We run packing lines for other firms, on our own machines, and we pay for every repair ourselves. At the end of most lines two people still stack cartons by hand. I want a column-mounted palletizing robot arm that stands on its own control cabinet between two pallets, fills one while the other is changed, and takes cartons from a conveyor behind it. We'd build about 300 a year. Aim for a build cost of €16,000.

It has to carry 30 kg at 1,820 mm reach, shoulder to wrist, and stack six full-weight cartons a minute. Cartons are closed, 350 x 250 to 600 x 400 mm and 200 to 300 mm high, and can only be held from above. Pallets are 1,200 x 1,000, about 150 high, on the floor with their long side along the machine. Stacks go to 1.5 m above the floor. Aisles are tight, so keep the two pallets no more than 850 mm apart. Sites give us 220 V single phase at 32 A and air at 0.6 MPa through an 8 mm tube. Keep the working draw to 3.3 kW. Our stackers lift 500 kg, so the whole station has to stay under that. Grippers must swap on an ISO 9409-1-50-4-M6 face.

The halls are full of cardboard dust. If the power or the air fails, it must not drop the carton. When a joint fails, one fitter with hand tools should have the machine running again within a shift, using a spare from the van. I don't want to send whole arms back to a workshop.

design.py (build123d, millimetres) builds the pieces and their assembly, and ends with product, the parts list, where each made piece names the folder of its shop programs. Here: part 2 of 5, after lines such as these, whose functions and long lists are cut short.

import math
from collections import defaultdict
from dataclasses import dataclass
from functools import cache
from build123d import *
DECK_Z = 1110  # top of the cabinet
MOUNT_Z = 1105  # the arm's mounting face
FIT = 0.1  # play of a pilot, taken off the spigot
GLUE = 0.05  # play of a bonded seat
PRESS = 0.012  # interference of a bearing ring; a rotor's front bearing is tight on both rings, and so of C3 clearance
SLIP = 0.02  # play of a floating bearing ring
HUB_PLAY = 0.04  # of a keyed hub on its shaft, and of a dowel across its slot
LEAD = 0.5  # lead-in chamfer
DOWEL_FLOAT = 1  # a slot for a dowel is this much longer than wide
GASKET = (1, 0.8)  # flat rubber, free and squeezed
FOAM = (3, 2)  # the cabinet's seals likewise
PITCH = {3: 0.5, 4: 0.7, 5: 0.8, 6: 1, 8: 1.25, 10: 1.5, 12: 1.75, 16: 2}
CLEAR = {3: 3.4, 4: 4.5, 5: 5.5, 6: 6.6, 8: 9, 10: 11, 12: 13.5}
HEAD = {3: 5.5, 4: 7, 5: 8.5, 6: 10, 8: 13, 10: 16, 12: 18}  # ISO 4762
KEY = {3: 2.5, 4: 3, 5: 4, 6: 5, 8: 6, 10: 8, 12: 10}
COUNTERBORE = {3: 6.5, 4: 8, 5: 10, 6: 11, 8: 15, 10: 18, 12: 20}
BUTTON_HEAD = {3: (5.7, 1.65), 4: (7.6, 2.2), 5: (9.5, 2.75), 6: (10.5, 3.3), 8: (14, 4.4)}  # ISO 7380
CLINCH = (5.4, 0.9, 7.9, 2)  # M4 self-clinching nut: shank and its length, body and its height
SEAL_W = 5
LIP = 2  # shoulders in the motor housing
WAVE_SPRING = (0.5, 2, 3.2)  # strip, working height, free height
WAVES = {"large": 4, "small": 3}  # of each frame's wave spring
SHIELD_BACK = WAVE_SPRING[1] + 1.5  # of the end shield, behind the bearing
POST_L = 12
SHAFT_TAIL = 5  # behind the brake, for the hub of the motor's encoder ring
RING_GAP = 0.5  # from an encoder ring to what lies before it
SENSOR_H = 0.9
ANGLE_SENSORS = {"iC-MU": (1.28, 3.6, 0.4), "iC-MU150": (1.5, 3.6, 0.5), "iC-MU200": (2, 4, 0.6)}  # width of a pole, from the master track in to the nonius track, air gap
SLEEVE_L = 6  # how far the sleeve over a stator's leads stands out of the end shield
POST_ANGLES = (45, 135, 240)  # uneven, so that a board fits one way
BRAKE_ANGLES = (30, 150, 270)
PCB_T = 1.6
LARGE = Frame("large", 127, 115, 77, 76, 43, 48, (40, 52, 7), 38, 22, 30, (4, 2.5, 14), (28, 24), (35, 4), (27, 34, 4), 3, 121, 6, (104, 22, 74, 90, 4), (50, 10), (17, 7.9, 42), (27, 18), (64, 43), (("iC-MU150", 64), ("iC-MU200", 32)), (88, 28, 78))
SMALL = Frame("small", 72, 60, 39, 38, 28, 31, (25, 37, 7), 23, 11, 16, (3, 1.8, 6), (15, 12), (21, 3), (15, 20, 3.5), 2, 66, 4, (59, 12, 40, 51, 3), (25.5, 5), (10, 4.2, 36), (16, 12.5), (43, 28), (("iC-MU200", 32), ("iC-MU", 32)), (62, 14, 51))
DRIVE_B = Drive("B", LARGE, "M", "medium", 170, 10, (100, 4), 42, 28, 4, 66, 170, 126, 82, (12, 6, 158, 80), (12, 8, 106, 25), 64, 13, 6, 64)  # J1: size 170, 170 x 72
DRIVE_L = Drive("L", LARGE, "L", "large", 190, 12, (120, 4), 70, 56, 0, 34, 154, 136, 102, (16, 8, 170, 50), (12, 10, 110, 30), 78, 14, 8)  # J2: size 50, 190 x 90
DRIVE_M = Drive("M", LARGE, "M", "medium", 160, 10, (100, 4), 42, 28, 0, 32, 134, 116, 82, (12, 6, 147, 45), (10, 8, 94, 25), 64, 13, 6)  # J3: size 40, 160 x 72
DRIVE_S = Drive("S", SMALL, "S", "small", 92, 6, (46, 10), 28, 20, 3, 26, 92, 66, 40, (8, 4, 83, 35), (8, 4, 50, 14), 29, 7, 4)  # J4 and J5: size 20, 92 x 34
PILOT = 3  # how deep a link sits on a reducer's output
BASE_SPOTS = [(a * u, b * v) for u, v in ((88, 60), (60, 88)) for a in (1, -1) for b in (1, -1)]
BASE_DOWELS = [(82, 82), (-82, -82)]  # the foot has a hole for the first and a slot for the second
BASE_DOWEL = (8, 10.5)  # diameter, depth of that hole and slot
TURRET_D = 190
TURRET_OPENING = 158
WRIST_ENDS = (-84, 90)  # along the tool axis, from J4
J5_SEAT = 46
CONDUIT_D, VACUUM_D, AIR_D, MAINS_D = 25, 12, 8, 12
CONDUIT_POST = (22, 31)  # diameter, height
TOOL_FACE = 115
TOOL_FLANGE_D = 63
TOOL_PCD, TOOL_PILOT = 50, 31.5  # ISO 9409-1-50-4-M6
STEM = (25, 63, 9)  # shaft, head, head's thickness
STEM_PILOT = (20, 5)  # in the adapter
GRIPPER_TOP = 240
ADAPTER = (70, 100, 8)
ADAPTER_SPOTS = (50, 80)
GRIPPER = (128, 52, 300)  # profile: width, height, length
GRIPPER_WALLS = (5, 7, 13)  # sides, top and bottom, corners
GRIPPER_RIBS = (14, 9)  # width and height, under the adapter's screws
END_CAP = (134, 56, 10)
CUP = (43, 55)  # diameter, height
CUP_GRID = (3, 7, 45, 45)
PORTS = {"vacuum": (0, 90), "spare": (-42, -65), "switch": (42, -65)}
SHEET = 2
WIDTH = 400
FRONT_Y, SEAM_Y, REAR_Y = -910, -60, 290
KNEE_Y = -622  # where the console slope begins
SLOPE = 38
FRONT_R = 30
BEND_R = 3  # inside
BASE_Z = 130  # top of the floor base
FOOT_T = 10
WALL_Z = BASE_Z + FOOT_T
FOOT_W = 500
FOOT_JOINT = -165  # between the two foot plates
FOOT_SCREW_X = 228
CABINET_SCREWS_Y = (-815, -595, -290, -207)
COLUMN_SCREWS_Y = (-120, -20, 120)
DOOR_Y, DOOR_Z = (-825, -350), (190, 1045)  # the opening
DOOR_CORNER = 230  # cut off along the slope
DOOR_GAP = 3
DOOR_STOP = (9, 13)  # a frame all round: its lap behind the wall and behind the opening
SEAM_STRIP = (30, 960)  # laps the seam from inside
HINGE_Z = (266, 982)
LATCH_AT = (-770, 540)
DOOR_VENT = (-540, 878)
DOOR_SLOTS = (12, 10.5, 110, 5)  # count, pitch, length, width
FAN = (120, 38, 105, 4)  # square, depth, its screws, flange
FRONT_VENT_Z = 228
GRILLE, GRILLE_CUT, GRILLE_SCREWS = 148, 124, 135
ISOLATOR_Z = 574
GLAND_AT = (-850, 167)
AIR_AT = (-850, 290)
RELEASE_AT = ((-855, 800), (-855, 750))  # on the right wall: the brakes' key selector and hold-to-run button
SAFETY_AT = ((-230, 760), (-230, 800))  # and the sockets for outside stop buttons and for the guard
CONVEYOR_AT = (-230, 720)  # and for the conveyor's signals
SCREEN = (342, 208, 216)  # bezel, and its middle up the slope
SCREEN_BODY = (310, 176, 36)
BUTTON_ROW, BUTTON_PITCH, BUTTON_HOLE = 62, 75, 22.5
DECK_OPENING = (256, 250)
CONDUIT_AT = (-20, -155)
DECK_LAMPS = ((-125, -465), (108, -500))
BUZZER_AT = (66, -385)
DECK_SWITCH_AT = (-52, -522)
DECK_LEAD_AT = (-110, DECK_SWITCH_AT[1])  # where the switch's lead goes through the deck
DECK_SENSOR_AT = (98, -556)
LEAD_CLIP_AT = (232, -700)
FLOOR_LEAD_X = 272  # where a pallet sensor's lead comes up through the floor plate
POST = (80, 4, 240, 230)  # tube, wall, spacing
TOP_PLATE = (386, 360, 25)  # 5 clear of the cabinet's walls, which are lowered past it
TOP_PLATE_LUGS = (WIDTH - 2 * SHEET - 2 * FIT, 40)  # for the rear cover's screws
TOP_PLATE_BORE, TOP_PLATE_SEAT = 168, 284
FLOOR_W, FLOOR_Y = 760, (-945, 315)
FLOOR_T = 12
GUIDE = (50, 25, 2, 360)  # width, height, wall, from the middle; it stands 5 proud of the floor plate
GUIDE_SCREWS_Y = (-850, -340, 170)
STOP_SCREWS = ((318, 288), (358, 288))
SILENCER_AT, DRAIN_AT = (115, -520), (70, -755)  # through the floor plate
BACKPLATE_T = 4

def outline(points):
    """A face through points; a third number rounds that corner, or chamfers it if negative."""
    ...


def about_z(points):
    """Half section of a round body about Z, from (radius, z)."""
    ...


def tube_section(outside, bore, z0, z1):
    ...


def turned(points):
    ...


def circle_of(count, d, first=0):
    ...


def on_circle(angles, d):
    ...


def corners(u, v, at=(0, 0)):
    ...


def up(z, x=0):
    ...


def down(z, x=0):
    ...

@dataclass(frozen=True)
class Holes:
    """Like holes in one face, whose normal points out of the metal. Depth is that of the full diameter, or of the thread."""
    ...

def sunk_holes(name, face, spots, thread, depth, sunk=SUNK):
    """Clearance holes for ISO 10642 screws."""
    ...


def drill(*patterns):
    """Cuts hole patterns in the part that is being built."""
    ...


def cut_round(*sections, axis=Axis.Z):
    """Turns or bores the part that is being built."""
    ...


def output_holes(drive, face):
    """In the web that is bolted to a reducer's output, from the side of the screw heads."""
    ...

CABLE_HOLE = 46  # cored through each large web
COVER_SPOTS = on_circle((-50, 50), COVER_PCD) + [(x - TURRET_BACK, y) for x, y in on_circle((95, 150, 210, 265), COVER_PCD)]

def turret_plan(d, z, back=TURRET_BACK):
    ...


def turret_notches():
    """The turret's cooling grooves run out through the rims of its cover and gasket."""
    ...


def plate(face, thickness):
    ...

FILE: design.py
def turret_gasket_flat():
    with BuildSketch() as flat:
        add(turret_plan(TURRET_D - 1, 0))
        add(turret_plan(TURRET_OPENING, 0), mode=Mode.SUBTRACT)
        add(turret_notches(), mode=Mode.SUBTRACT)
        with Locations(*COVER_SPOTS):
            Circle(CLEAR[4] / 2, mode=Mode.SUBTRACT)
    return flat.face()


def make_turret_gasket():
    return plate(turret_gasket_flat(), GASKET[0])


CONDUIT_POST_SECTION = [(CLEAR[6] / 2, 0), (CONDUIT_POST[0] / 2, 0, -1), (CONDUIT_POST[0] / 2, CONDUIT_POST[1], -1), (CLEAR[6] / 2, CONDUIT_POST[1])]


def make_conduit_post():
    return turned(CONDUIT_POST_SECTION)


CLIP_RISE = CONDUIT_D / 2 + 3.5


def make_conduit_clip():
    """A band on an M6 stud; the conduit runs along x."""
    with BuildPart() as part:
        revolve(about_z([(0, -CONDUIT_POST[1] - 8), (3, -CONDUIT_POST[1] - 8), (3, 0), (7, 0), (7, 6), (0, 6)]), Axis.Z)
        with Locations(Pos(0, 0, CLIP_RISE) * Rot(0, 90, 0)):
            Cylinder(CONDUIT_D / 2 + 2, 12)
            Cylinder(CONDUIT_D / 2 + 0.5, 20, mode=Mode.SUBTRACT)
    return part.part


# ================================================================ joint drives
LOW = (Align.CENTER, Align.CENTER, Align.MIN)
HIGH = (Align.CENTER, Align.CENTER, Align.MAX)
FIXING = {"B": 65, "L": 30, "M": 30, "S": 25}  # the two screws that keep a reducer on its motor housing


def housing_section(drive):
    f, top = drive.frame, drive.flange_t + drive.boss[1]
    bearing, boss, flange, outer, stator = (f.bearing[1] - PRESS) / 2, (drive.boss[0] - FIT) / 2, (drive.flange_d - FIT) / 2, (f.housing_d - FIT) / 2, f.stator_d / 2
    return [
        (bearing, top, -LEAD), (boss, top, -LEAD), (boss, drive.flange_t), (flange, drive.flange_t, -LEAD), (flange, 0, -LEAD), (outer, 0), (outer, drive.end_z, -LEAD),
        (stator, drive.end_z, -LEAD), (stator, drive.stator_z), (stator - 3, drive.stator_z), (stator - 3, drive.wall_z), (bearing, drive.wall_z, -LEAD),
        (bearing, top - SEAL_W - LIP), (bearing - 1.5, top - SEAL_W - LIP), (bearing - 1.5, top - SEAL_W), (bearing, top - SEAL_W),
    ]  # fmt: skip


def housing_holes(drive):
    (count, thread, pcd, _), face, t = drive.case_bolts, up(drive.flange_t), drive.flange_t
    return [
        Holes("drive screws", face, circle_of(count, pcd, 180 / count), CLEAR[thread], t, through=True),
        Holes("reducer screws", face, on_circle((90, 270), pcd), thread, t, "tap", True),
        Holes("shield screws", down(drive.end_z), circle_of(drive.frame.shield_screws, drive.frame.shield_pcd, 180 / drive.frame.shield_screws), 3, 9.5, "tap"),
    ]


def dowel_slot(drive):
    """It lies along the radius: the pilots centre the motor housing, and the dowel only clocks it."""
    with BuildSketch() as slot:
        with Locations((-drive.case_bolts[2] / 2, 0)):
            SlotCenterToCenter(DOWEL_FLOAT, drive.dowel + HUB_PLAY)
    return slot.face()


def motor_housing(drive):
    with BuildPart() as part:
        revolve(about_z(housing_section(drive)), Axis.Z)
        extrude(dowel_slot(drive), drive.flange_t, dir=(0, 0, 1), mode=Mode.SUBTRACT)
        drill(*housing_holes(drive))
    return part.part


def make_motor_housing_b():
    return motor_housing(DRIVE_B)


def make_motor_housing_l():
    return motor_housing(DRIVE_L)


def make_motor_housing_m():
    return motor_housing(DRIVE_M)


def make_motor_housing_s():
    return motor_housing(DRIVE_S)


def rotor_top(drive):
    return drive.stator_z - (drive.stator_l - drive.rotor_l) / 2


def shaft_section(drive, stock=0):
    """stock: left on the ground journals and ends, and in the seat of the cable tube's bearing."""
    f = drive.frame
    nose, journal, seat, collar, bore = (f.nose_d - HUB_PLAY) / 2 + stock, (f.bearing[0] + PRESS) / 2 + stock, f.rotor_seat / 2, f.collar_d / 2, f.shaft_bore / 2
    front, rear, tail, top = drive.nose_z + f.nose_l, drive.end_z + f.spigot, drive.tail_z - SHAFT_TAIL, rotor_top(drive)
    ring, ring_floor, seal, seal_floor = (f.tube_bearing[1] - PRESS) / 2 - stock, tail + f.tube_bearing[2], f.tube_seal[0] / 2, front - f.tube_seal[1]
    relief = f.tube_bearing[1] / 2 - 1  # clears the bearing's inner ring
    return [
        (bore, seal_floor), (seal, seal_floor), (seal, front, -0.3), (nose, front, -0.3), (nose, drive.nose_z), (journal, drive.nose_z, -LEAD), (journal, drive.wall_z), (seat, drive.wall_z), (seat, top + 2.5), (collar, top + 2.5), (collar, top),
        (seat, top), (seat, rear, -0.3), (journal, rear), (journal, rear - f.bearing[2] - 1, -LEAD), (nose, rear - f.bearing[2] - 1), (nose, tail, -LEAD),
        (ring, tail, -0.3), (ring, ring_floor), (relief, ring_floor), (relief, ring_floor + 0.5), (bore, ring_floor + 0.5),
    ]  # fmt: skip


def key_places(drive):
    """The middles of the keys for the reducer and for the brake."""
    return drive.nose_z + (drive.frame.nose_l - drive.frame.tube_seal[1]) / 2, drive.brake_z - drive.frame.brake[1] / 2


def key_seat(drive, z):
    return Plane(origin=(drive.frame.nose_d / 2 - drive.frame.key[1], 0, z), x_dir=(0, 0, 1), z_dir=(1, 0, 0))


def rotor_shaft(drive):
    width, _, length = drive.frame.key
    with BuildPart() as part:
        revolve(about_z(shaft_section(drive)), Axis.Z)
        with BuildSketch(*[key_seat(drive, z) for z in key_places(drive)]):
            SlotOverall(length, width)  # DIN 6885 A
        extrude(amount=5, mode=Mode.SUBTRACT)
    return part.part


def make_rotor_shaft_l():
    return rotor_shaft(DRIVE_L)


def make_rotor_shaft_m():
    return rotor_shaft(DRIVE_M)


def make_rotor_shaft_s():
    return rotor_shaft(DRIVE_S)


def shield_back(frame):
    return frame.spigot - frame.bearing[2] - SHIELD_BACK


def shield_section(frame):
    """z = 0 lies on the end of the motor housing. The rear bearing floats in it, on a wave spring."""
    floor = shield_back(frame) + SHIELD_BACK - WAVE_SPRING[1]
    bearing, spigot, outer, back = (frame.bearing[1] + SLIP) / 2, (frame.stator_d - FIT) / 2, frame.housing_d / 2 - 0.1, shield_back(frame)
    return [(bearing, frame.spigot, -LEAD), (spigot, frame.spigot, -LEAD), (spigot, 0), (outer, 0), (outer, back, -LEAD), (bearing - 3, back), (bearing - 3, floor), (bearing, floor)]


def earth_spot(frame):
    """On the end shield's rim, beside the stator's leads."""
    x = frame.sleeve[0] + frame.sleeve[1] / 2 + 2.5
    return -x, round(math.sqrt((frame.housing_d / 2 - 3.2) ** 2 - x * x))


def shield_holes(frame):
    face, whole = down(shield_back(frame)), frame.bearing[2] + SHIELD_BACK
    return [
        Holes("screws", face, circle_of(frame.shield_screws, frame.shield_pcd, 180 / frame.shield_screws), CLEAR[3], whole - frame.spigot, through=True),
        Holes("brake screws", face, on_circle(BRAKE_ANGLES, frame.brake[3]), frame.brake[4], whole, "tap", True),
        Holes("motor lead", face, [(-frame.sleeve[0], 0)], frame.sleeve[1] + 1, whole, through=True),
        Holes("earth", face, [earth_spot(frame)], 3, whole - frame.spigot, "tap", True),
    ]


def end_shield(frame):
    with BuildPart() as part:
        revolve(about_z(shield_section(frame)), Axis.Z)
        drill(*shield_holes(frame))
    return part.part


def make_end_shield_large():
    return end_shield(LARGE)


def make_end_shield_small():
    return end_shield(SMALL)


def cable_tube_length(drive):
    return drive.out_z - 3 - (drive.board_z + 2)


def tube_journal(frame):
    """The rear end, which takes the bearing and the output's encoder ring: diameter, length."""
    return frame.tube_bearing[0] - SLIP, POST_L - 2 - SHAFT_TAIL + frame.tube_bearing[2] + 1


def cable_tube_section(drive, stock=0):
    """Ground all along; stock is left for that. Either end leads into the lip seal outside, and is kind to the cables inside."""
    (outside, bore), length, (end, step) = drive.frame.tube, cable_tube_length(drive), tube_journal(drive.frame)
    body, journal = (outside - SLIP) / 2 + stock, end / 2 + stock
    shoulder = [(journal, step), (body, step + 1)] * (journal < body)
    return [(bore / 2, 0, -LEAD), (journal, 0, -LEAD), *shoulder, (body, length, -LEAD), (bore / 2, length, -LEAD)]


def cable_tube(drive):
    return turned(cable_tube_section(drive))


def make_cable_tube_b():
    return cable_tube(DRIVE_B)


def make_cable_tube_l():
    return cable_tube(DRIVE_L)


def make_cable_tube_m():
    return cable_tube(DRIVE_M)


def make_cable_tube_s():
    return cable_tube(DRIVE_S)


def board_spots(frame):
    return on_circle([-a for a in POST_ANGLES], frame.board[2])


def joint_board(frame):
    with BuildPart() as part:
        with BuildSketch():
            Circle(frame.board[0] / 2)
            Circle(frame.board[1] / 2, mode=Mode.SUBTRACT)
            with Locations(*board_spots(frame)):
                Circle(1.6, mode=Mode.SUBTRACT)
        extrude(amount=PCB_T)
    return part.part


def make_joint_board_large():
    return joint_board(LARGE)


def make_joint_board_small():
    return joint_board(SMALL)


ANCHOR = (2, 6)  # thickness, width of its arms
CRADLE = (12, 1.5, 2, 0.5)  # for the motor's socket: length, wall, floor, barb


def cradle_section(frame):
    """As (y, z). Its inner wall stands on the anchor, and its floor reaches out over the board's parts."""
    (beside, over), half, (_, wall, floor, barb), foot = frame.connector_at, (frame.connector[0] + FIT) / 2, CRADLE, PCB_T + ANCHOR[0]
    seat, catch = over - frame.connector[0] / 2, over + half
    side = [(half + wall, catch + 2), (half + 0.3, catch + 2), (half - barb, catch + 0.4), (half - barb, catch), (half, catch), (half, seat)]
    points = [(half, seat - floor), (half, foot), (half + wall, foot), *side, *[(-y, z) for y, z in side[::-1]], (-half - wall, seat - floor)]
    return outline([(y - beside, z) for y, z in points])


def cable_anchor(frame):
    """It lies on the joint's board under its three screws. The cables twist freely in its rounded mouth, and the motor's socket snaps into its cradle."""
    (t, arm), r, bore, top = ANCHOR, frame.board[1] / 2 + 3, frame.tube[1] / 2, PCB_T + ANCHOR[0]
    bush, foot = frame.board[1] / 2 - FIT, (frame.connector[0] + FIT) / 2 - frame.connector_at[0]
    with BuildPart() as part:
        with BuildSketch(Plane.XY.offset(PCB_T)):
            with Locations(*[Rot(0, 0, -angle) * Pos(frame.board[2] / 4, 0) for angle in POST_ANGLES]):
                SlotCenterToCenter(frame.board[2] / 2, arm)
            Circle(r)
            with Locations((0, foot)):
                Rectangle(CRADLE[0], arm, align=(Align.MAX, Align.MIN))
            with Locations(*board_spots(frame)):
                Circle(1.6, mode=Mode.SUBTRACT)
        extrude(amount=t)
        revolve(about_z(tube_section(2 * bush, 0, -1, PCB_T)), Axis.Z)
        cut_round([(0, -2), (bore, -2), (bore, top, 3), (r, top), (r, top + 1), (0, top + 1)])
        extrude(Plane.YZ * cradle_section(frame), CRADLE[0], dir=(-1, 0, 0))
    return part.part


def make_cable_anchor_large():
    return cable_anchor(LARGE)


def make_cable_anchor_small():
    return cable_anchor(SMALL)


# ---- the bought parts of a drive
def keyway(frame, z0, z1):
    width, depth, _ = frame.key
    with Locations((frame.nose_d / 2 - depth + width / 2 + 0.1, 0, z0 - 0.1)):
        Box(width, width + 0.02, z1 - z0 + 0.2, align=LOW, mode=Mode.SUBTRACT)


def make_stator(drive):
    f, top = drive.frame, drive.stator_z
    end, turn, outer, bore = top - drive.stator_l, (drive.stator_l - drive.rotor_l) / 2, (f.stator_d - GLUE) / 2, f.stator_bore / 2
    with BuildPart() as part:
        revolve(about_z([(bore, top - turn), (bore + 1, top - 1), (outer - 3, top - 1), (outer - 3, top), (outer, top), (outer, end + turn), (outer - 1, end), (bore + 1, end), (bore, end + turn)]), Axis.Z)
        with Locations((-f.sleeve[0], 0, end)):
            Cylinder(f.sleeve[1] / 2, end - drive.brake_z + SLEEVE_L, align=HIGH)  # insulates the three leads in the end shield
    return part.part


def make_rotor(drive):
    return turned(tube_section(drive.frame.rotor_d, drive.frame.rotor_seat + GLUE, rotor_top(drive) - drive.rotor_l, rotor_top(drive)))


MATING = (3, 8)  # where a motor's socket and plug meet, from their middle, and how deep the plug's contact sleeves go in


def connector_place(frame):
    """In the board's frame; z runs from the socket to the plug."""
    beside, over = frame.connector_at
    return Plane(origin=(0, -beside, over), x_dir=(0, 1, 0), z_dir=(1, 0, 0)).location


def make_motor_socket(frame):
    """On the stator's leads; each contact has a chamber of its own. Its ears lie before and behind the cradle."""
    (side, pitch, length), (face, deep), ear = frame.connector, MATING, 1.5
    with BuildPart() as part:
        with Locations((0, 0, face)):
            Box(side, side, face + length / 2, align=HIGH)
        with Locations((0, 0, FIT + ear / 2), (0, 0, -CRADLE[0] - FIT - ear / 2)):
            Box(side + 2, side / 2, ear)
        with Locations((0, 0, face), (0, 0, deep - length / 2)), GridLocations(pitch, pitch, 2, 2):
            Cylinder((pitch - 1) / 2, deep, align=HIGH, mode=Mode.SUBTRACT)
    return part.part


def make_motor_plug(frame):
    """On the motor's cable; its key and its latch are left out"""
    (side, pitch, length), (face, deep) = frame.connector, MATING
    with BuildPart() as part:
        with Locations((0, 0, face)):
            Box(side, side, length / 2 - face, align=LOW)
            chamfer(part.edges().group_by(Axis.Z)[-1], LEAD)
            with GridLocations(pitch, pitch, 2, 2):
                Cylinder((pitch - 1) / 2, deep, align=HIGH)
    return part.part


def brake_holes(frame):
    _, length, _, pcd, thread = frame.brake
    return [
        Holes("screws", down(-length), on_circle(BRAKE_ANGLES, pcd), CLEAR[thread], length, through=True, counterbore=(HEAD[thread] + 0.5, thread + 1)),
        Holes("posts", down(-length), board_spots(frame), 3, 7, "tap"),
    ]


def make_brake(frame):
    """Armature, springs and coil; z = 0 on the rear face of the end shield."""
    d, length, disc, _, _ = frame.brake
    hub, (r, sleeve) = frame.nose_d / 2 + 4.5, frame.sleeve
    with BuildPart() as part:
        revolve(about_z([(hub, 0), (d / 2, 0), (d / 2, -length, -LEAD), (hub, -length), (hub, -4.1), (disc / 2 + 0.3, -4.1), (disc / 2 + 0.3, -1.9), (hub, -1.9)]), Axis.Z)
        with Locations((sleeve / 2 + 1 - r, 0, 0)):
            Box(2 * sleeve, sleeve + 3, length, align=(Align.MAX, Align.CENTER, Align.MAX), mode=Mode.SUBTRACT)  # a notch for the stator's leads
        drill(*brake_holes(frame))
    return part.part


def make_brake_disc(frame):
    _, length, disc, _, _ = frame.brake
    bore = frame.nose_d / 2
    with BuildPart() as part:
        revolve(about_z([(bore, -1), (bore + 4, -1), (bore + 4, -2), (disc / 2, -2), (disc / 2, -4), (bore + 4, -4), (bore + 4, 1 - length), (bore, 1 - length)]), Axis.Z)
        keyway(frame, 1 - length, -1)
    return part.part


def sensor_radius(sensor, pairs):
    """A sensor lies midway between its ring's two tracks."""
    pole, apart, _ = ANGLE_SENSORS[sensor]
    return pairs * pole / math.pi - apart / 2


def ring_faces(frame):
    """The magnet faces of the motor's ring and of the output's, each at its sensor's air gap."""
    return [SENSOR_H + ANGLE_SENSORS[sensor][2] - POST_L for sensor, _ in frame.sensors]


def ring_screws(frame):
    """The set screws of the motor's ring and of the output's, and the way to the second through the first ring's rim."""
    motor, output = (d / 2 for d in frame.rings)
    face = lambda r, z, way: Plane(origin=(0, way * r, z), x_dir=(1, 0, 0), z_dir=(0, way, 0))
    z = -SHAFT_TAIL - RING_GAP - 2.4
    return (
        Holes("set screw", face(motor, -(RING_GAP + SHAFT_TAIL) / 2, -1), [(0, 0)], 3, motor - frame.nose_d / 2, "tap", True),
        Holes("set screw", face(output, z, 1), [(0, 0)], 3, output - tube_journal(frame)[0] / 2, "tap", True),
        Holes("way for the key", face(motor, z, 1), [(0, 0)], CLEAR[3], motor - output - 1, through=True),
    )


def make_motor_ring(frame):
    """A steel hub with two fine magnet tracks on its face; z = 0 on the rear face of the brake."""
    outer, inner, bore, face = frame.rings[0] / 2, frame.rings[1] / 2 + 1, frame.nose_d / 2, ring_faces(frame)[0]
    with BuildPart() as part:
        revolve(about_z([(bore, -RING_GAP, -0.3), (outer, -RING_GAP), (outer, face), (inner, face), (inner, -SHAFT_TAIL), (bore, -SHAFT_TAIL)]), Axis.Z)
        drill(*ring_screws(frame)[::2])
    return part.part


def make_output_ring(frame):
    outer, bore, back, face = frame.rings[1] / 2, frame.tube_bearing[0] / 2, -SHAFT_TAIL - RING_GAP, ring_faces(frame)[1]
    with BuildPart() as part:
        revolve(about_z([(bore, back, -0.3), (outer, back), (outer, face), (bore, face)]), Axis.Z)
        drill(ring_screws(frame)[1])
    return part.part


def make_bearing_ring(bearing, outer):
    """The row of balls is drawn as a bead on the inner ring, in the groove of the outer"""
    (bore, outside, width), play = bearing, 0.03
    split, ball = bore + 0.3 * (outside - bore), 0.14 * (outside - bore)
    with BuildPart() as part:
        revolve(about_z(tube_section(outside, split + 2 * play, 0, width) if outer else tube_section(split, bore, 0, width)), Axis.Z)
        with Locations((0, 0, width / 2)):
            Torus(split / 2, ball - 0.2 + play * outer, mode=Mode.SUBTRACT if outer else Mode.ADD)
    return part.part


def make_wave_spring(frame):
    """Drawn 0.2 into the bearing that it presses."""
    (strip, height, _), waves = WAVE_SPRING, WAVES[frame.name]
    rise = lambda angle: (height + 0.2 - strip) * (1 - math.cos(math.radians(waves * angle))) / 2
    with BuildPart() as part:
        with BuildLine() as rims:
            for d in (frame.bearing[1] - 0.4, frame.bearing[1] - 5.6):
                Spline([(*on_circle([angle], d)[0], rise(angle)) for angle in range(0, 360, 10)], periodic=True)
        extrude(Face.make_surface_from_curves(*rims.edges()), strip, dir=(0, 0, 1))
    return part.part


def lip_seal(shaft, outside, width):
    """Its lip points to the grease, along +z."""
    bore, outer, wall = shaft / 2, outside / 2 + 0.1, 0.3 * width
    return turned([(outer, 0), (outer, width), (outer - wall, width), (outer - wall, wall), (bore + 0.4 * width, wall), (bore + 0.4 * width, 0.8 * width), (bore, 0.7 * width), (bore, 0.5 * width), (bore + 0.2 * width, 0)])


def make_shaft_seal(frame):
    return lip_seal(*frame.bearing[:2], SEAL_W)


def make_tube_seal(frame):
    return lip_seal(frame.tube[0], *frame.tube_seal)


def make_key(frame):
    with BuildPart() as part:
        with BuildSketch():
            SlotOverall(frame.key[2], frame.key[0] + PRESS)  # tight in its P9 seat
        extrude(amount=frame.key[0])
    return part.part


def case_ring(drive):
    """The O-ring between reducer and motor housing: bore, cord."""
    return drive.boss[0] + (8 if drive.frame is LARGE else 4), 2 if drive.frame is LARGE else 1.5


def reducer_holes(drive):
    (count, thread, pcd, _), face, t = drive.case_bolts, up(drive.case_z), drive.case_z - drive.flange_t
    out_count, out_thread, out_pcd, length = drive.out_bolts
    return [
        Holes("drive screws", face, circle_of(count, pcd, 180 / count), CLEAR[thread], t, through=True),
        Holes("reducer screws", face, on_circle((90, 270), pcd), CLEAR[thread], t, through=True),
        Holes("dowel", down(drive.flange_t), on_circle([180], pcd), drive.dowel, 9, "ream"),
        Holes("output screws", up(drive.out_z), circle_of(out_count, out_pcd, 180 / out_count), out_thread, length - drive.web + 1.6 * PITCH[out_thread], "tap"),
        Holes("output dowel", up(drive.out_z), on_circle([0], out_pcd), drive.dowel, drive.dowel + 2, "ream"),
    ]


def make_reducer_case(drive):
    boss, flange, body, room, z0, z1 = drive.boss[0] / 2, drive.flange_d / 2 - FIT, drive.body_d / 2, drive.gear_d / 2, drive.flange_t, drive.nose_z - 0.5
    ring, cord = case_ring(drive)
    rim = [(flange, z0 + drive.brim), (boss, z0 + drive.brim)] if drive.brim else [(flange, drive.case_z, -LEAD), (body, drive.case_z), (body, drive.flange_z), (room, drive.flange_z), (room, z1), (boss, z1)]
    with BuildPart() as part:
        revolve(about_z([(boss, z0, -LEAD), (flange, z0, -LEAD), *rim]), Axis.Z)
        cut_round(tube_section(ring + 2.4 * cord, ring - 0.4 * cord, z0 - 1, z0 + 0.8 * cord))
        drill(*reducer_holes(drive)[:3])
    return part.part


def race(drive, r):
    """The line between the two rings of the sealed roller bearing, and where its outer ring begins and ends."""
    low, top = (drive.flange_t + drive.brim, drive.case_z) if drive.brim else (drive.flange_z, drive.out_z - PILOT - 1)
    rows, deep = 2 if drive.eccentric else 1, 4 if drive.frame is SMALL else 7 if drive.brim else 5
    middles = [low + (k + 0.5) * (top - low) / rows for k in range(rows)]
    return [p for z in middles for p in ((r, z - deep), (r + deep, z), (r, z + deep))], low, top


def make_output_bearing(drive):
    r, outer = drive.out_d / 2, drive.body_d / 2 - FIT
    vee, low, top = race(drive, r)
    with BuildPart() as part:
        revolve(about_z([(r, low), *vee, (r, top), (outer, top, -LEAD), (outer, low)]), Axis.Z)
        if drive.brim:
            drill(*reducer_holes(drive)[:3])
    return part.part


def make_output_flange(drive):
    r, (tube, bore), z0 = (drive.out_d - FIT) / 2, drive.frame.tube, drive.flange_z + 0.2
    vee, low, _ = race(drive, r)
    skirt = [(drive.gear_d / 2, z0), (drive.gear_d / 2, low + 0.2)] * bool(drive.brim)
    with BuildPart() as part:
        revolve(about_z([((tube + GLUE) / 2, z0, -LEAD), *skirt, (r, low + 0.2), *vee, (r, drive.out_z, -LEAD), (bore / 2, drive.out_z, 2), (bore / 2, drive.out_z - 3), ((tube + GLUE) / 2, drive.out_z - 3)]), Axis.Z)
        drill(*reducer_holes(drive)[3:])
    return part.part


def generator_d(drive):
    return drive.eccentric or round(0.93 * drive.gear_d)


def gearing_floor(drive):
    return max(drive.nose_z + drive.frame.nose_l + 0.3, drive.flange_z - 3.8)


def make_reducer_gearing(drive):
    """The spline, or the cycloid discs, that turn with the output; the teeth are not drawn."""
    r, inner, z0, z1 = drive.gear_d / 2 - 0.1, generator_d(drive) / 2 + 0.1, drive.nose_z, drive.flange_z + 0.2
    floor, bore = gearing_floor(drive), drive.frame.tube[0] / 2 + 2
    return turned([(inner, z0), (r, z0), (r, z1), (bore, z1), (bore, floor), (inner, floor)])


def make_reducer_input(drive):
    """The wave generator, or the eccentric shaft. Its hub is located by a bearing of the unit's own, which is not drawn."""
    z0, z1, top, bore = drive.nose_z, drive.nose_z + drive.frame.nose_l, gearing_floor(drive) - 0.3, drive.frame.nose_d
    with BuildPart() as part:
        revolve(about_z(tube_section(generator_d(drive), bore, z0, top if drive.eccentric else z1)), Axis.Z)
        revolve(about_z(tube_section(bore + 8, bore, z0, top)), Axis.Z)
        keyway(drive.frame, z0, z1)
    return part.part


def make_board_post():
    """Hexagon spacer, M3 stud below z = 0 and M3 hole above."""
    with BuildPart() as part:
        with BuildSketch():
            RegularPolygon(2.5, 6, major_radius=False)
        extrude(amount=POST_L)
        Cylinder(1.5, 5, align=HIGH)
        with Locations((0, 0, POST_L)):
            Cylinder(1.5, 6, align=HIGH, mode=Mode.SUBTRACT)
    return part.part


# ================================================================ what holds the arm's harness
# The motor cable and the signal cable of each axis, J1 to J5: diameter, and radius and angle of its lane in the bundle
HARNESS = (((7, 16, 180), (4, 16, 135)), ((9, 6.8, 90), (4, 9.6, 225)), ((7, 6.8, 270), (4, 9.6, 45)), ((5.5, 6.8, 180), (4, 9.6, 315)), ((5.5, 6.8, 0), (4, 9.6, 135)))
WRIST_LANES = ((0, 2.6), (1, -3))  # J5's two cables, side by side in the wrist's bush
BUSH_L = (10, 5)  # the large ones, and the wrist's
BUSH_D = {10: 48, 8: 48, 6: 49, 4: 49, 2: 34}  # by the number of cables; in its seat the rubber round them is squeezed by a tenth
BUSH_GRIP = 0.4  # its holes are this much smaller than their cables
UPPER_DISC, FORE_DISC = (750, 107), (450, 83)  # place from the link's first axis, and diameter, which wedges there in the tapering bore with 1 mm of squeeze a side
DISC_T = 8


def lane_spot(radius, angle):
    return on_circle([angle], 2 * radius)[0]


def bundle(ways):
    """(diameter, place) of the cables that run on to the outer axes."""
    return [(d, lane_spot(*lane)) for pair in HARNESS for d, *lane in pair][-ways:]

def cable_bush(section, cables):
    """Rubber, with a hole for each cable. The slits through which they are laid in close when it is pressed home, and are not drawn"""
    with BuildPart() as part:
        revolve(about_z(section), Axis.Z)
        with BuildSketch():
            for d, spot in cables:
                with Locations(spot):
                    Circle((d - BUSH_GRIP) / 2)
        extrude(amount=2 * BUSH_L[0], both=True, mode=Mode.SUBTRACT)
    return part.part


def bush_section(ways, length):
    r = BUSH_D[ways] / 2
    return [(0, 0), (r, 0, -2), (r, length, -1), (0, length)]


def make_cable_bush(ways):
    return cable_bush(bush_section(ways, BUSH_L[0]), bundle(ways))


def make_wrist_bush():
    return cable_bush(bush_section(2, BUSH_L[1]), [(d, spot) for (d, *_), spot in zip(HARNESS[-1], WRIST_LANES)])


def make_bracket_bush():
    """Its two lips lie under and over the bracket."""
    r, lip, t = BUSH_D[10] / 2, (BUSH_L[0] - BACKPLATE_T) / 2, BACKPLATE_T
    return cable_bush([(0, -lip), (r + 2, -lip, -1.5), (r + 2, 0), (r, 0), (r, t), (r + 2, t), (r + 2, t + lip, -1), (0, t + lip)], bundle(10))


def harness_disc_flat(disc):
    with BuildSketch() as flat:
        Circle(disc[1] / 2)
        Circle(CABLE_HOLE / 2, mode=Mode.SUBTRACT)
    return flat.face()


def make_upper_harness_disc():
    return plate(harness_disc_flat(UPPER_DISC), DISC_T)


def make_forearm_harness_disc():
    return plate(harness_disc_flat(FORE_DISC), DISC_T)


# ================================================================ standard parts
def socket(size, top, depth):
    with BuildPart() as key:
        with BuildSketch(Plane.XY.offset(top)):
            RegularPolygon(size / 2, 6, major_radius=False)
        extrude(amount=-depth)
    return key.part


def make_screw(d, length, kind="cap"):
    """Socket screws: cap (ISO 4762), button (ISO 7380) and sunk (ISO 10642)."""
    r, smaller = d / 2, {3: 2, 4: 2.5, 5: 3, 6: 4, 8: 5, 10: 6}[d]
    if kind == "cap":
        head, key = [(r, 0), (HEAD[d] / 2, 0), (HEAD[d] / 2, d, -0.08 * d), (0, d)], (KEY[d], d, 0.55 * d)
    elif kind == "button":
        wide, high = BUTTON_HEAD[d]
        head, key = [(r, 0), (wide / 2, 0), (wide / 2, 0.15 * high), (0.42 * wide, 0.55 * high), (0.3 * wide, 0.88 * high), (0.22 * wide, high), (0, high)], (smaller, high, 0.6 * high)
    else:
        head, key = [(r, -0.62 * d), (1.12 * d, 0), (0, 0)], (smaller, 0, 0.4 * d)
    with BuildPart() as part:
        revolve(about_z([(0, -length), (r, -length, -min(0.12 * d, 0.6)), *head]), Axis.Z)
        add(socket(*key), mode=Mode.SUBTRACT)
    return part.part


def make_set_screw(d, length):
    """ISO 4026."""
    with BuildPart() as part:
        revolve(about_z([(0, -length), (d / 2, -length, -0.12 * d), (d / 2, 0), (0, 0)]), Axis.Z)
        add(socket(d / 2, 0, 0.39 * length), mode=Mode.SUBTRACT)
    return part.part


def make_dowel(d, length):
    return turned([(0, 0), (d / 2, 0, -d / 10), (d / 2, length, -d / 10), (0, length)])


def make_nut(d, across, height, collar=0):
    """collar: over the nylon ring of a locking nut."""
    with BuildPart() as part:
        with BuildSketch():
            RegularPolygon(across / 2, 6, major_radius=False)
            Circle(d / 2, mode=Mode.SUBTRACT)
        extrude(amount=height)
        if collar:
            revolve(about_z([(d / 2, height), (across / 2 - 0.2, height), (0.4 * across, height + collar), (d / 2, height + collar)]), Axis.Z)
    return part.part


def make_clinch_nut():
    shank, sunk, body, height = CLINCH
    return turned([(2, -sunk), (shank / 2, -sunk), (shank / 2, 0), (body / 2, 0), (body / 2, height), (2, height)])


def make_stud(d, length):
    return turned([(0, 0), (d / 2, 0), (d / 2, length, -d / 10), (0, length)])


def make_o_ring(bore, cord):
    with BuildPart() as part:
        Torus((bore + cord) / 2, cord / 2)
    return part.part


# ================================================================ tool; z points down the tool axis, from J4
J5_OUT = J5_SEAT + DRIVE_S.out_z
TOOL_FLANGE_SECTION = [
    (SMALL.tube[1] / 2, J5_OUT), (DRIVE_S.out_d / 2, J5_OUT), (DRIVE_S.out_d / 2, J5_OUT - 2, -LEAD), (DRIVE_S.flange_d / 2 - 1, J5_OUT - 2, -LEAD), (DRIVE_S.flange_d / 2 - 1, WRIST_ENDS[1], -LEAD),
    (TOOL_FLANGE_D / 2, WRIST_ENDS[1]), (TOOL_FLANGE_D / 2, TOOL_FACE, -1), (TOOL_PILOT / 2, TOOL_FACE, -LEAD), (TOOL_PILOT / 2, TOOL_FACE - 6), (SMALL.tube[1] / 2, TOOL_FACE - 6),
]  # fmt: skip
TOOL_FLANGE_HOLES = [
    Holes("output screws", up(TOOL_FACE), output_holes(DRIVE_S, Plane.XY)[0].spots, CLEAR[4], TOOL_FACE - J5_OUT, through=True, counterbore=(COUNTERBORE[4], TOOL_FACE - J5_OUT - DRIVE_S.web)),
    Holes("tool screws", up(TOOL_FACE), circle_of(4, TOOL_PCD, 45), 6, 13, "tap"),  # ISO 9409-1-50-4-M6
    Holes("tool dowel", up(TOOL_FACE), on_circle([0], TOOL_PCD), 6, 7, "ream"),
    Holes("output dowel", down(J5_OUT), on_circle([0], DRIVE_S.out_bolts[2]), DRIVE_S.dowel, 5, "ream"),
]


def make_tool_flange():
    with BuildPart() as part:
        revolve(about_z(TOOL_FLANGE_SECTION), Axis.Z)
        drill(*TOOL_FLANGE_HOLES)
    return part.part


ADAPTER_TOP = GRIPPER_TOP - ADAPTER[2]
STEM_END = ADAPTER_TOP + STEM_PILOT[1]
STEM_SECTION = [
    (0, TOOL_FACE - 4), ((TOOL_PILOT - FIT) / 2, TOOL_FACE - 4, -LEAD), ((TOOL_PILOT - FIT) / 2, TOOL_FACE), (STEM[1] / 2, TOOL_FACE, -LEAD), (STEM[1] / 2, TOOL_FACE + STEM[2], -LEAD),
    (STEM[0] / 2, TOOL_FACE + STEM[2], 4), (STEM[0] / 2, ADAPTER_TOP), ((STEM_PILOT[0] - FIT) / 2, ADAPTER_TOP), ((STEM_PILOT[0] - FIT) / 2, STEM_END, -LEAD), (0, STEM_END),
]  # fmt: skip
STEM_HOLES = [
    Holes("tool screws", up(TOOL_FACE + STEM[2]), circle_of(4, TOOL_PCD, 45), CLEAR[6], STEM[2], through=True),
    Holes("tool dowel", up(TOOL_FACE + STEM[2]), on_circle([0], TOOL_PCD), 6, STEM[2], "ream", True),
]


def make_tool_stem():
    with BuildPart() as part:
        revolve(about_z(STEM_SECTION), Axis.Z)
        drill(*STEM_HOLES)
    return part.part


ADAPTER_HOLES = [
    Holes("gripper screws", down(ADAPTER_TOP), corners(*ADAPTER_SPOTS), CLEAR[6], ADAPTER[2], through=True),
    Holes("stem", down(ADAPTER_TOP), [(0, 0)], STEM_PILOT[0], ADAPTER[2], through=True),
    Holes("way for the tool screws", down(ADAPTER_TOP), STEM_HOLES[0].spots, COUNTERBORE[6], ADAPTER[2], through=True),
]


def adapter_flat():
    with BuildSketch() as flat:
        RectangleRounded(*ADAPTER[:2], 8)
    return flat.face()


def make_gripper_adapter():
    with BuildPart() as part:
        extrude(up(ADAPTER_TOP) * adapter_flat(), ADAPTER[2])
        drill(*ADAPTER_HOLES)
    return part.part


GRIPPER_BOTTOM = GRIPPER_TOP + GRIPPER[1]
GRIPPER_MIDDLE = (GRIPPER_TOP + GRIPPER_BOTTOM) / 2
CUP_SPOTS = [((i - (CUP_GRID[0] - 1) / 2) * CUP_GRID[2], (j - (CUP_GRID[1] - 1) / 2) * CUP_GRID[3]) for i in range(CUP_GRID[0]) for j in range(CUP_GRID[1])]
END_SPOTS = corners(GRIPPER[0] - 14, GRIPPER[1] - 14)
GRIPPER_ENDS = [Plane(origin=(0, way * GRIPPER[2] / 2, GRIPPER_MIDDLE), x_dir=(way, 0, 0), z_dir=(0, way, 0)) for way in (1, -1)]
GRIPPER_HOLES = [
    Holes("cups", up(GRIPPER_BOTTOM), CUP_SPOTS, 10, GRIPPER_WALLS[1], "tap", True, pitch=1),
    Holes("adapter screws", down(GRIPPER_TOP), corners(*ADAPTER_SPOTS), 6, 10, "tap"),  # blind, so that no air leaks in
    Holes("ports", down(GRIPPER_TOP), list(PORTS.values()), 12, GRIPPER_WALLS[1], "tap", True, pitch=1),
    *(Holes("end cap screws", end, END_SPOTS, 4, 11, "tap") for end in GRIPPER_ENDS),
]


def gripper_profile():
    """Outline and void of the extrusion, as (x, z from its middle); the ribs under its top take the adapter's screws."""
    (w, h, _), (side, top, corner) = GRIPPER, GRIPPER_WALLS
    x, z, cx, cz, (wide, high) = w / 2 - side, h / 2 - top, w / 2 - corner, h / 2 - corner, GRIPPER_RIBS
    r0, r1 = (ADAPTER_SPOTS[0] - wide) / 2, (ADAPTER_SPOTS[0] + wide) / 2
    half = [(r0, -z, 2), (r0, high - z, 2), (r1, high - z, 2), (r1, -z, 2), (cx, -z, 1), (cx, -cz, 2), (x, -cz, 2), (x, cz, 2), (cx, cz, 2), (cx, z, 1)]
    return [(*p, 4) for p in corners(w, h)], half + [(-u, v, r) for u, v, r in half[::-1]]


def make_gripper_body():
    outer, void = gripper_profile()
    with BuildPart() as part:
        with BuildSketch(Plane(origin=(0, 0, GRIPPER_MIDDLE), x_dir=(1, 0, 0), z_dir=(0, -1, 0))):
            add(outline(outer))
            add(outline(void), mode=Mode.SUBTRACT)
        extrude(amount=GRIPPER[2] / 2, both=True)
        drill(*GRIPPER_HOLES)
    return part.part


def gasket_flat():
    outer, void = gripper_profile()
    with BuildSketch() as flat:
        add(outline(outer))
        add(outline([(x, -z, r) for x, z, r in void[::-1]]), mode=Mode.SUBTRACT)
        with Locations(*END_SPOTS):
            Circle(CLEAR[4] / 2, mode=Mode.SUBTRACT)
    return flat.face()


def make_gripper_gasket():
    return plate(gasket_flat(), GASKET[0])


END_CAP_HOLES = Holes("screws", up(END_CAP[2]), END_SPOTS, CLEAR[4], END_CAP[2], through=True, counterbore=(COUNTERBORE[4], 4.5))


def end_cap_outline():
    w, h, _ = END_CAP
    with BuildSketch() as plan:
        RectangleRounded(w, h, 5)
        with Locations(*[(x, -h / 2 - 5.5) for x in (-CUP_GRID[2] / 2, CUP_GRID[2] / 2)]):
            SlotOverall(30, 16, mode=Mode.SUBTRACT)
    return plan.face()


def make_gripper_end_cap():
    with BuildPart() as part:
        extrude(end_cap_outline(), END_CAP[2])
        drill(END_CAP_HOLES)
    return part.part


def make_suction_cup():
    """Bellows of 2.5 folds on an M10 x 1 nipple with its own sealing ring; it hangs along +z."""
    (d, h), fold = CUP, 12
    r, waist, top = d / 2, d / 2 - 7, h - 3 * fold
    folds = [p for k in range(2) for p in ((r, top + (k + 0.5) * fold, 1.5), (waist, top + (k + 1) * fold, 1.5))]
    inner = [(p[0] - 2.5, p[1]) for p in folds[::-1]]
    return turned([(2.5, -6), (5, -6, -LEAD), (5, 0), (9, 0), (9, 8), (waist + 2, 8, 2), (waist + 2, top), *folds, (r, h - 1), (r, h), (r - 2, h), *inner, (waist - 1, top), (2.5, top)])


def make_push_fitting(hose, self_closing=False):
    """Straight push-in fitting, M12 x 1, with its own sealing ring."""
    with BuildPart() as part:
        with BuildSketch():
            RegularPolygon(8.5, 6, major_radius=False)
        extrude(amount=8)
        revolve(about_z([(0, -6), (6, -6, -LEAD), (6, 0), (8, 0), (8, 20), (9, 20), (9, 22), (0, 22)]), Axis.Z)
        cut_round(tube_section(2 * hose / 3, 0, -7, 6 if self_closing else 9), tube_section(hose, 0, 8, 23))
    return part.part


VACUUM_SWITCH = (20, 20, 13)  # diameter, height, and height of its lead


def make_vacuum_switch():
    d, high, _ = VACUUM_SWITCH
    with BuildPart() as part:
        revolve(about_z([(0, -6), (6, -6, -LEAD), (6, 0), (8, 0), (8, 6), (d / 2, 6), (d / 2, high, -2), (0, high)]), Axis.Z)
    return part.part


# ================================================================ cabinet; its shell, top and rear cover are drawn where they stand
TAN, COS = math.tan(math.radians(SLOPE)), math.cos(math.radians(SLOPE))
CONSOLE = Plane(origin=(0, FRONT_Y, DECK_Z - (KNEE_Y - FRONT_Y) * TAN), x_dir=(1, 0, 0), z_dir=(0, -TAN, 1))
FRONT = Plane(origin=(0, FRONT_Y, 0), x_dir=(1, 0, 0), z_dir=(0, -1, 0))
WALL_TOP = DECK_Z - SHEET
PLATE_TOP = WALL_TOP - FOAM[1]  # the deck lies on a seal, which takes up what the two weldments differ by
HINGE_Y = DOOR_Y[1] - DOOR_GAP / 2
BUTTON_SPOTS = [((k - 2) * BUTTON_PITCH, BUTTON_ROW) for k in range(5)]
SCREEN_SPOTS = corners(SCREEN[0] - 16, SCREEN[1] - 16, (0, SCREEN[2]))
ISOLATOR_SPOTS = corners(52, 52)
DECK_SPOTS = corners(WIDTH - 50, TOP_PLATE[1] - 40)
DECK_FLOAT = 3.5  # the deck's holes are this much oversize, so that it finds its own place
DECK_WASHER = (5.3, 16, 1.2)
DECK_SLEEVE = 8  # under each washer; it stands on the mounting plate and limits the seal's squeeze
REAR_SCREW = (150, DECK_Z - 15)
REAR_FLANGE = (340, 22)
REAR_SPOTS = [(x, REAR_Y + 13) for x in (-130, 0, 130)]
GLAND_HOLE = 25.5
AIR_HOLE = 16.5
LEAD_HOLE = 8  # for a sensor's lead
SENSOR_LEAD_AT = (LEAD_CLIP_AT[1], WALL_Z + 13)


def under_slope(y):
    return DECK_Z - SHEET / COS + (y - KNEE_Y) * TAN


def hinge_spots(way):
    """Screws of the leaves toward the rear (1) or on the door (-1), as (y, z)."""
    return [(HINGE_Y + way * 17, z + dz) for z in HINGE_Z for dz in (-18, 18)]


def door_shape(inset):
    (y0, y1), (z0, z1), r = DOOR_Y, DOOR_Z, max(6 - inset, 3)
    knee = y0 + DOOR_CORNER + inset * (1 / COS - 1) / TAN
    y0, y1, z0, z1 = y0 + inset, y1 - inset, z0 + inset, z1 - inset
    return outline([(y0, z0, r), (y1, z0, r), (y1, z1, r), (knee, z1, r), (y0, z1 - (knee - y0) * TAN, r)])


def vent_cuts(at):
    with BuildSketch() as cuts:
        with Locations(at):
            RectangleRounded(GRILLE_CUT + 1, GRILLE_CUT + 1, 6)
        with Locations(*corners(GRILLE_SCREWS, GRILLE_SCREWS, at)):
            Circle(CLEAR[4] / 2)
    return cuts.sketch


def side_panel(way):
    """The flat of the left (-1) or right wall, as (y, z)."""
    y0, knee = FRONT_Y + FRONT_R, KNEE_Y + (WALL_TOP - under_slope(KNEE_Y)) / TAN
    with BuildSketch() as panel:
        add(outline([(y0, WALL_Z), (SEAM_Y, WALL_Z), (SEAM_Y, WALL_TOP), (knee, WALL_TOP, BEND_R), (y0, under_slope(y0))]))
        add(door_shape(0), mode=Mode.SUBTRACT)
        right = [([AIR_AT, *SAFETY_AT, CONVEYOR_AT], AIR_HOLE), (RELEASE_AT, BUTTON_HOLE)]
        for spots, d in [([GLAND_AT], GLAND_HOLE), ([SENSOR_LEAD_AT], LEAD_HOLE)] + right * (way > 0):
            with Locations(*spots):
                Circle(d / 2, mode=Mode.SUBTRACT)
    return panel.face()


def front_panel():
    with BuildSketch() as panel:
        add(outline([(x, z) for x, z in corners(WIDTH - 2 * FRONT_R, under_slope(FRONT_Y) - WALL_Z, (0, (under_slope(FRONT_Y) + WALL_Z) / 2))]))
        add(vent_cuts((0, FRONT_VENT_Z)), mode=Mode.SUBTRACT)
        with Locations((0, ISOLATOR_Z)):
            Circle(6, mode=Mode.SUBTRACT)
            with Locations(*ISOLATOR_SPOTS):
                Circle(CLEAR[4] / 2, mode=Mode.SUBTRACT)
    return panel.face()


def side_face(way):
    return Plane(origin=(way * WIDTH / 2, 0, 0), x_dir=(0, way, 0), z_dir=(way, 0, 0))


SHELL_HOLES = [Holes("hinge nuts", side_face(way), [(way * y, z) for y, z in hinge_spots(1)], CLINCH[0], SHEET, through=True) for way in (-1, 1)]


def front_corner(way):
    """The rolled corner; its top edge follows the slope, and is square to the sheet."""
    centre, r0, r1 = Vector(way * (WIDTH / 2 - FRONT_R), FRONT_Y + FRONT_R, 0), FRONT_R - SHEET, FRONT_R
    rays = [Vector(way * math.sin(k * math.pi / 16), -math.cos(k * math.pi / 16), 0) for k in range(-1, 10)]
    with BuildPart() as corner:
        with BuildSketch(Plane.XY.offset(WALL_Z)), Locations(centre):
            Circle(r1)
            Circle(r0, mode=Mode.SUBTRACT)
            with Locations((way * r1 / 2, -r1 / 2)):
                Rectangle(r1, r1, mode=Mode.INTERSECT)
        extrude(amount=under_slope(centre.Y) + 5 - WALL_Z)
        loft([Plane(origin=centre, x_dir=ray, z_dir=ray.cross(Vector(0, 0, 1))) * outline(tube_section(2 * r1 + 4, 2 * r0 - 4, under_slope(centre.Y + r1 * ray.Y), DECK_Z)) for ray in rays], mode=Mode.SUBTRACT)
    return corner.part


def make_cabinet_shell():
    with BuildPart() as part:
        extrude(FRONT * front_panel(), SHEET, dir=(0, 1, 0))
        for way in (-1, 1):
            add(front_corner(way))
            extrude(Plane.YZ.offset(way * WIDTH / 2) * side_panel(way), SHEET, dir=(-way, 0, 0))
        drill(*SHELL_HOLES)
    return part.part


def sensor_spots(at):
    return [(at[0] - 12, at[1]), (at[0] + 12, at[1])]


def plate_cuts():
    """What the deck and its seal leave open over the mounting plate."""
    with BuildSketch() as cuts:
        RectangleRounded(*DECK_OPENING, 6)
        for spots, d in ((DECK_SPOTS, DECK_SLEEVE), ([CONDUIT_AT], 25)):
            with Locations(*spots):
                Circle((d + DECK_FLOAT) / 2)
    return cuts.sketch


def deck_cuts():
    with BuildSketch() as cuts:
        add(plate_cuts())
        for spots, d in (([*DECK_LAMPS, BUZZER_AT], BUTTON_HOLE), (sensor_spots(DECK_SWITCH_AT) + sensor_spots(DECK_SENSOR_AT), CLEAR[3]), ([DECK_LEAD_AT, DECK_SENSOR_AT], LEAD_HOLE)):
            with Locations(*spots):
                Circle(d / 2)
    return cuts.sketch


def deck_seal_flat():
    with BuildSketch() as flat:
        RectangleRounded(*TOP_PLATE[:2], 6)
        add(plate_cuts(), mode=Mode.SUBTRACT)
    return flat.face()


def make_deck_seal():
    return plate(deck_seal_flat(), FOAM[0])


def console_cuts():
    """Screen, buttons, and the two rounded front corners."""
    r = FRONT_R + 4
    with BuildSketch() as cuts:
        with Locations((0, r / 2 - 2)):
            Rectangle(WIDTH + 8, r + 4)
        with Locations((0, 2 * r)):
            RectangleRounded(WIDTH, 4 * r, r, mode=Mode.SUBTRACT)
        with Locations((0, SCREEN[2])):
            RectangleRounded(SCREEN_BODY[0] + 2, SCREEN_BODY[1] + 2, 2)
        for spots, d in ((SCREEN_SPOTS, CLEAR[3]), (BUTTON_SPOTS, BUTTON_HOLE)):
            with Locations(*spots):
                Circle(d / 2)
    return cuts.sketch


def make_cabinet_top():
    lip, knee = CONSOLE.from_local_coords((0, 0, -SHEET)), KNEE_Y + (WALL_TOP - under_slope(KNEE_Y)) / TAN
    with BuildPart() as part:
        extrude(Plane.YZ * outline([(FRONT_Y, CONSOLE.origin.Z), (KNEE_Y, DECK_Z, BEND_R + SHEET), (REAR_Y, DECK_Z), (REAR_Y, WALL_TOP), (knee, WALL_TOP, BEND_R), (lip.Y, lip.Z)]), WIDTH / 2, both=True)
        extrude(up(DECK_Z) * deck_cuts(), 2 * SHEET, both=True, mode=Mode.SUBTRACT)
        extrude(CONSOLE * console_cuts(), 2 * SHEET, both=True, mode=Mode.SUBTRACT)
    return part.part


REAR_LOW = BASE_Z + SHEET + BEND_R + 3  # the rear cover's lower edge behind the column's foot


def rear_side_panel():
    y0, y1 = SEAM_Y + 1, REAR_Y - SHEET - BEND_R
    with BuildSketch() as panel:
        add(outline([(y0, WALL_Z + 0.5), (1 - FOOT_JOINT, WALL_Z + 0.5), (1 - FOOT_JOINT, REAR_LOW), (y1, REAR_LOW), (y1, WALL_TOP - 0.3), (y0, WALL_TOP - 0.3)]))
        with Locations(REAR_SCREW):
            Circle(CLEAR[5] / 2 + 0.5, mode=Mode.SUBTRACT)
    return panel.face()


def make_rear_cover():
    x, y, top, outer = WIDTH / 2, REAR_Y - SHEET - BEND_R, WALL_TOP - 0.3, BEND_R + SHEET
    with BuildPart() as part:
        band = outline([(-x, y - 1), (-x, REAR_Y, outer), (x, REAR_Y, outer), (x, y - 1), (x - SHEET, y - 1), (x - SHEET, REAR_Y - SHEET, BEND_R), (SHEET - x, REAR_Y - SHEET, BEND_R), (SHEET - x, y - 1)])
        extrude(up(REAR_LOW) * band, top - REAR_LOW, dir=(0, 0, 1))
        for way in (-1, 1):
            extrude(Plane.YZ.offset(way * x) * rear_side_panel(), SHEET, dir=(-way, 0, 0))
        foot = outline([(REAR_Y - SHEET, REAR_LOW), (REAR_Y - SHEET, BASE_Z, outer), (REAR_Y + REAR_FLANGE[1], BASE_Z), (REAR_Y + REAR_FLANGE[1], BASE_Z + SHEET), (REAR_Y, BASE_Z + SHEET, BEND_R), (REAR_Y, REAR_LOW)])
        extrude(Plane.YZ * foot, REAR_FLANGE[0] / 2, both=True)
        drill(Holes("screws", up(BASE_Z + SHEET), REAR_SPOTS, CLEAR[6], SHEET, through=True))
    return part.part


LATCH_SPOTS = [(0, 22), (0, -50)]
FAN_SPOTS = corners(FAN[2], FAN[2])
DOOR_HOLES = [
    Holes("hinge nuts", up(SHEET), hinge_spots(-1), CLINCH[0], SHEET, through=True),
    Holes("fan studs", up(SHEET), corners(FAN[2], FAN[2], DOOR_VENT), 4, SHEET, through=True),
]


def door_flat():
    with BuildSketch() as flat:
        add(door_shape(DOOR_GAP))
        count, pitch, length, width = DOOR_SLOTS
        for v in ((k - (count - 1) / 2) * pitch for k in range(count)):
            with Locations((DOOR_VENT[0], DOOR_VENT[1] + v)):
                SlotOverall(length if abs(v) < FAN[2] / 2 - pitch else FAN[2] - 20, width, mode=Mode.SUBTRACT)  # shorter beside the fan's studs
        with Locations(LATCH_AT):
            Circle(8, mode=Mode.SUBTRACT)
            with Locations(*LATCH_SPOTS):
                Circle(CLEAR[3] / 2, mode=Mode.SUBTRACT)
    return flat.face()


def make_door():
    with BuildPart() as part:
        extrude(door_flat(), SHEET, dir=(0, 0, 1))
        drill(*DOOR_HOLES)
    return part.part


DOOR_RIB = (20, 2, 600)  # angle: leg, wall, length
RIB_AT = (-718, 525)
RIB_EARTH = 12  # from the door
RIB_HOLE = Holes("earth", Plane(origin=(RIB_EARTH, 0, 0), x_dir=(1, 0, 0), z_dir=(0, -1, 0)), [(0, 0)], CLEAR[6], DOOR_RIB[1], through=True)


def make_door_rib():
    leg, wall, length = DOOR_RIB
    with BuildPart() as part:
        extrude(outline([(0, 0), (leg, 0), (leg, wall), (wall, wall), (wall, leg), (0, leg)]), length / 2, both=True)
        drill(RIB_HOLE)
    return part.part


def door_frame(outer, inner):
    """A ring between two insets from the door's opening."""
    with BuildSketch() as flat:
        add(door_shape(outer))
        add(door_shape(inner), mode=Mode.SUBTRACT)
    return flat.face()


def door_stop_flat():
    return door_frame(-DOOR_STOP[0], DOOR_STOP[1])


def make_door_stop():
    return plate(door_stop_flat(), SHEET)


def door_spacer_flat():
    """It sets the stop back by the squeezed seal, so that the door stays flush."""
    return door_frame(-DOOR_STOP[0], 0)


def make_door_spacer():
    return plate(door_spacer_flat(), FOAM[1])


def door_seal_flat():
    return door_frame(DOOR_GAP + 1, DOOR_STOP[1] - 1)


def make_door_seal():
    return plate(door_seal_flat(), FOAM[0])


def seam_strip_flat():
    with BuildSketch() as flat:
        RectangleRounded(*SEAM_STRIP, 3)
    return flat.face()


def make_seam_strip():
    return plate(seam_strip_flat(), SHEET)


def foot_spots(rows):
    return [(way * FOOT_SCREW_X, y) for way in (-1, 1) for y in rows]


CABINET_EARTH_AT = (WIDTH / 2 - 10, -420)
FOOT_RELIEF = (10, -460)  # ahead of this the frame is narrower, to pass the servo drives
CABINET_FOOT_HOLES = [
    sunk_holes("foot screws", up(FOOT_T), foot_spots(CABINET_SCREWS_Y), 10, FOOT_T),
    Holes("clip screws", up(FOOT_T), [(way * LEAD_CLIP_AT[0], LEAD_CLIP_AT[1] + dy) for way in (-1, 1) for dy in (-12, 12)], 3, FOOT_T, "tap", True),
    Holes("earth", up(FOOT_T), [CABINET_EARTH_AT], 6, FOOT_T, "tap", True),
]
COLUMN_FOOT_HOLES = sunk_holes("foot screws", up(FOOT_T), foot_spots(COLUMN_SCREWS_Y), 10, FOOT_T)


def cabinet_foot_flat():
    """A frame under the walls, open toward the column."""
    x, wing, inner, y = WIDTH / 2, FOOT_W / 2, WIDTH / 2 - 20, FOOT_JOINT - 1
    eased, step = inner + FOOT_RELIEF[0], FOOT_RELIEF[1]
    half = [(eased, FRONT_Y + 20, 20), (eased, step, 5), (inner, step + FOOT_RELIEF[0], 5), (inner, y), (wing, y), (wing, FRONT_Y + FRONT_R, 12), (x, FRONT_Y + FRONT_R), (x, FRONT_Y, FRONT_R - 0.5)]
    with BuildSketch() as flat:
        add(outline(half + [(-p[0], *p[1:]) for p in half[::-1]]))
    return flat.face()


def make_cabinet_foot():
    with BuildPart() as part:
        extrude(cabinet_foot_flat(), FOOT_T, dir=(0, 0, 1))
        drill(*CABINET_FOOT_HOLES)
    return part.part


def column_foot_flat():
    with BuildSketch() as flat:
        RectangleRounded(FOOT_W, -2 * FOOT_JOINT, 3)
        with Locations(*corners(*POST[2:])):
            Circle(6, mode=Mode.SUBTRACT)  # vents the posts
    return flat.face()


def make_column_foot():
    with BuildPart() as part:
        extrude(column_foot_flat(), FOOT_T, dir=(0, 0, 1))
        drill(COLUMN_FOOT_HOLES)
    return part.part


PLATE_Z = PLATE_TOP - TOP_PLATE[2]
POST_LENGTH = PLATE_Z - WALL_Z


def box_tube(width, height, wall, length):
    """Along z, about its middle."""
    with BuildPart() as part:
        with BuildSketch():
            RectangleRounded(width, height, 2 * wall)
            RectangleRounded(width - 2 * wall, height - 2 * wall, wall, mode=Mode.SUBTRACT)
        extrude(amount=length / 2, both=True)
    return part.part


def make_column_post():
    return box_tube(POST[0], POST[0], POST[1], POST_LENGTH)


BACKPLATE_TOP_SPOTS = [(x, PLATE_Z + TOP_PLATE[2] / 2 - 1) for x in (20, 33)]
TOP_PLATE_HOLES = [
    Holes("arm screws", up(PLATE_TOP), BASE_SPOTS, 10, TOP_PLATE[2], "tap", True),
    Holes("deck screws", up(PLATE_TOP), DECK_SPOTS, 5, 13, "tap"),
    Holes("backplate screws", Plane(origin=(0, -TOP_PLATE[1] / 2, 0), x_dir=(1, 0, 0), z_dir=(0, -1, 0)), BACKPLATE_TOP_SPOTS, 5, 12, "tap"),
    *(Holes("cover screw", side_face(way).offset((TOP_PLATE_LUGS[0] - WIDTH) / 2), [(way * REAR_SCREW[0], REAR_SCREW[1])], 5, 12, "tap") for way in (-1, 1)),
    Holes("conduit gland", up(PLATE_TOP), [CONDUIT_AT], 25, TOP_PLATE[2], "tap", True, pitch=1.5),
    Holes("arm dowels", up(MOUNT_Z), BASE_DOWELS, BASE_DOWEL[0], 10, "ream"),
    Holes("clamping holes", up(PLATE_TOP), corners(*POST[2:]), CLEAR[6], TOP_PLATE[2], through=True),
]


def top_plate_flat():
    with BuildSketch() as flat:
        RectangleRounded(*TOP_PLATE[:2], 6)
        with Locations((0, REAR_SCREW[0])):
            RectangleRounded(*TOP_PLATE_LUGS, 3)
        Circle(TOP_PLATE_BORE / 2, mode=Mode.SUBTRACT)
    return flat.face()


def make_mounting_plate():
    with BuildPart() as part:
        extrude(up(PLATE_Z) * top_plate_flat(), TOP_PLATE[2], dir=(0, 0, 1))
        cut_round(tube_section(TOP_PLATE_SEAT, 0, MOUNT_Z, DECK_Z))
        drill(*TOP_PLATE_HOLES)
    return part.part


# ---- floor base
FLOOR_L, FLOOR_MIDDLE = FLOOR_Y[1] - FLOOR_Y[0], sum(FLOOR_Y) / 2
FRAME = (FLOOR_W - 14, FLOOR_L - 14)  # over its tubes, which leave a land for the welds
FRAME_Z = BASE_Z - FLOOR_T - POST[0] / 2
GUIDE_SPOTS = [(way * GUIDE[3], y) for way in (-1, 1) for y in GUIDE_SCREWS_Y]
BACKPLATE_FOOT_SPOTS = [(25, y) for y in (-760, -500, -240)]
STOP_SPOTS = [(way * x, y) for way in (-1, 1) for x, y in STOP_SCREWS]
FLOOR_LEADS = [(way * FLOOR_LEAD_X, LEAD_CLIP_AT[1]) for way in (-1, 1)] + [DRAIN_AT]
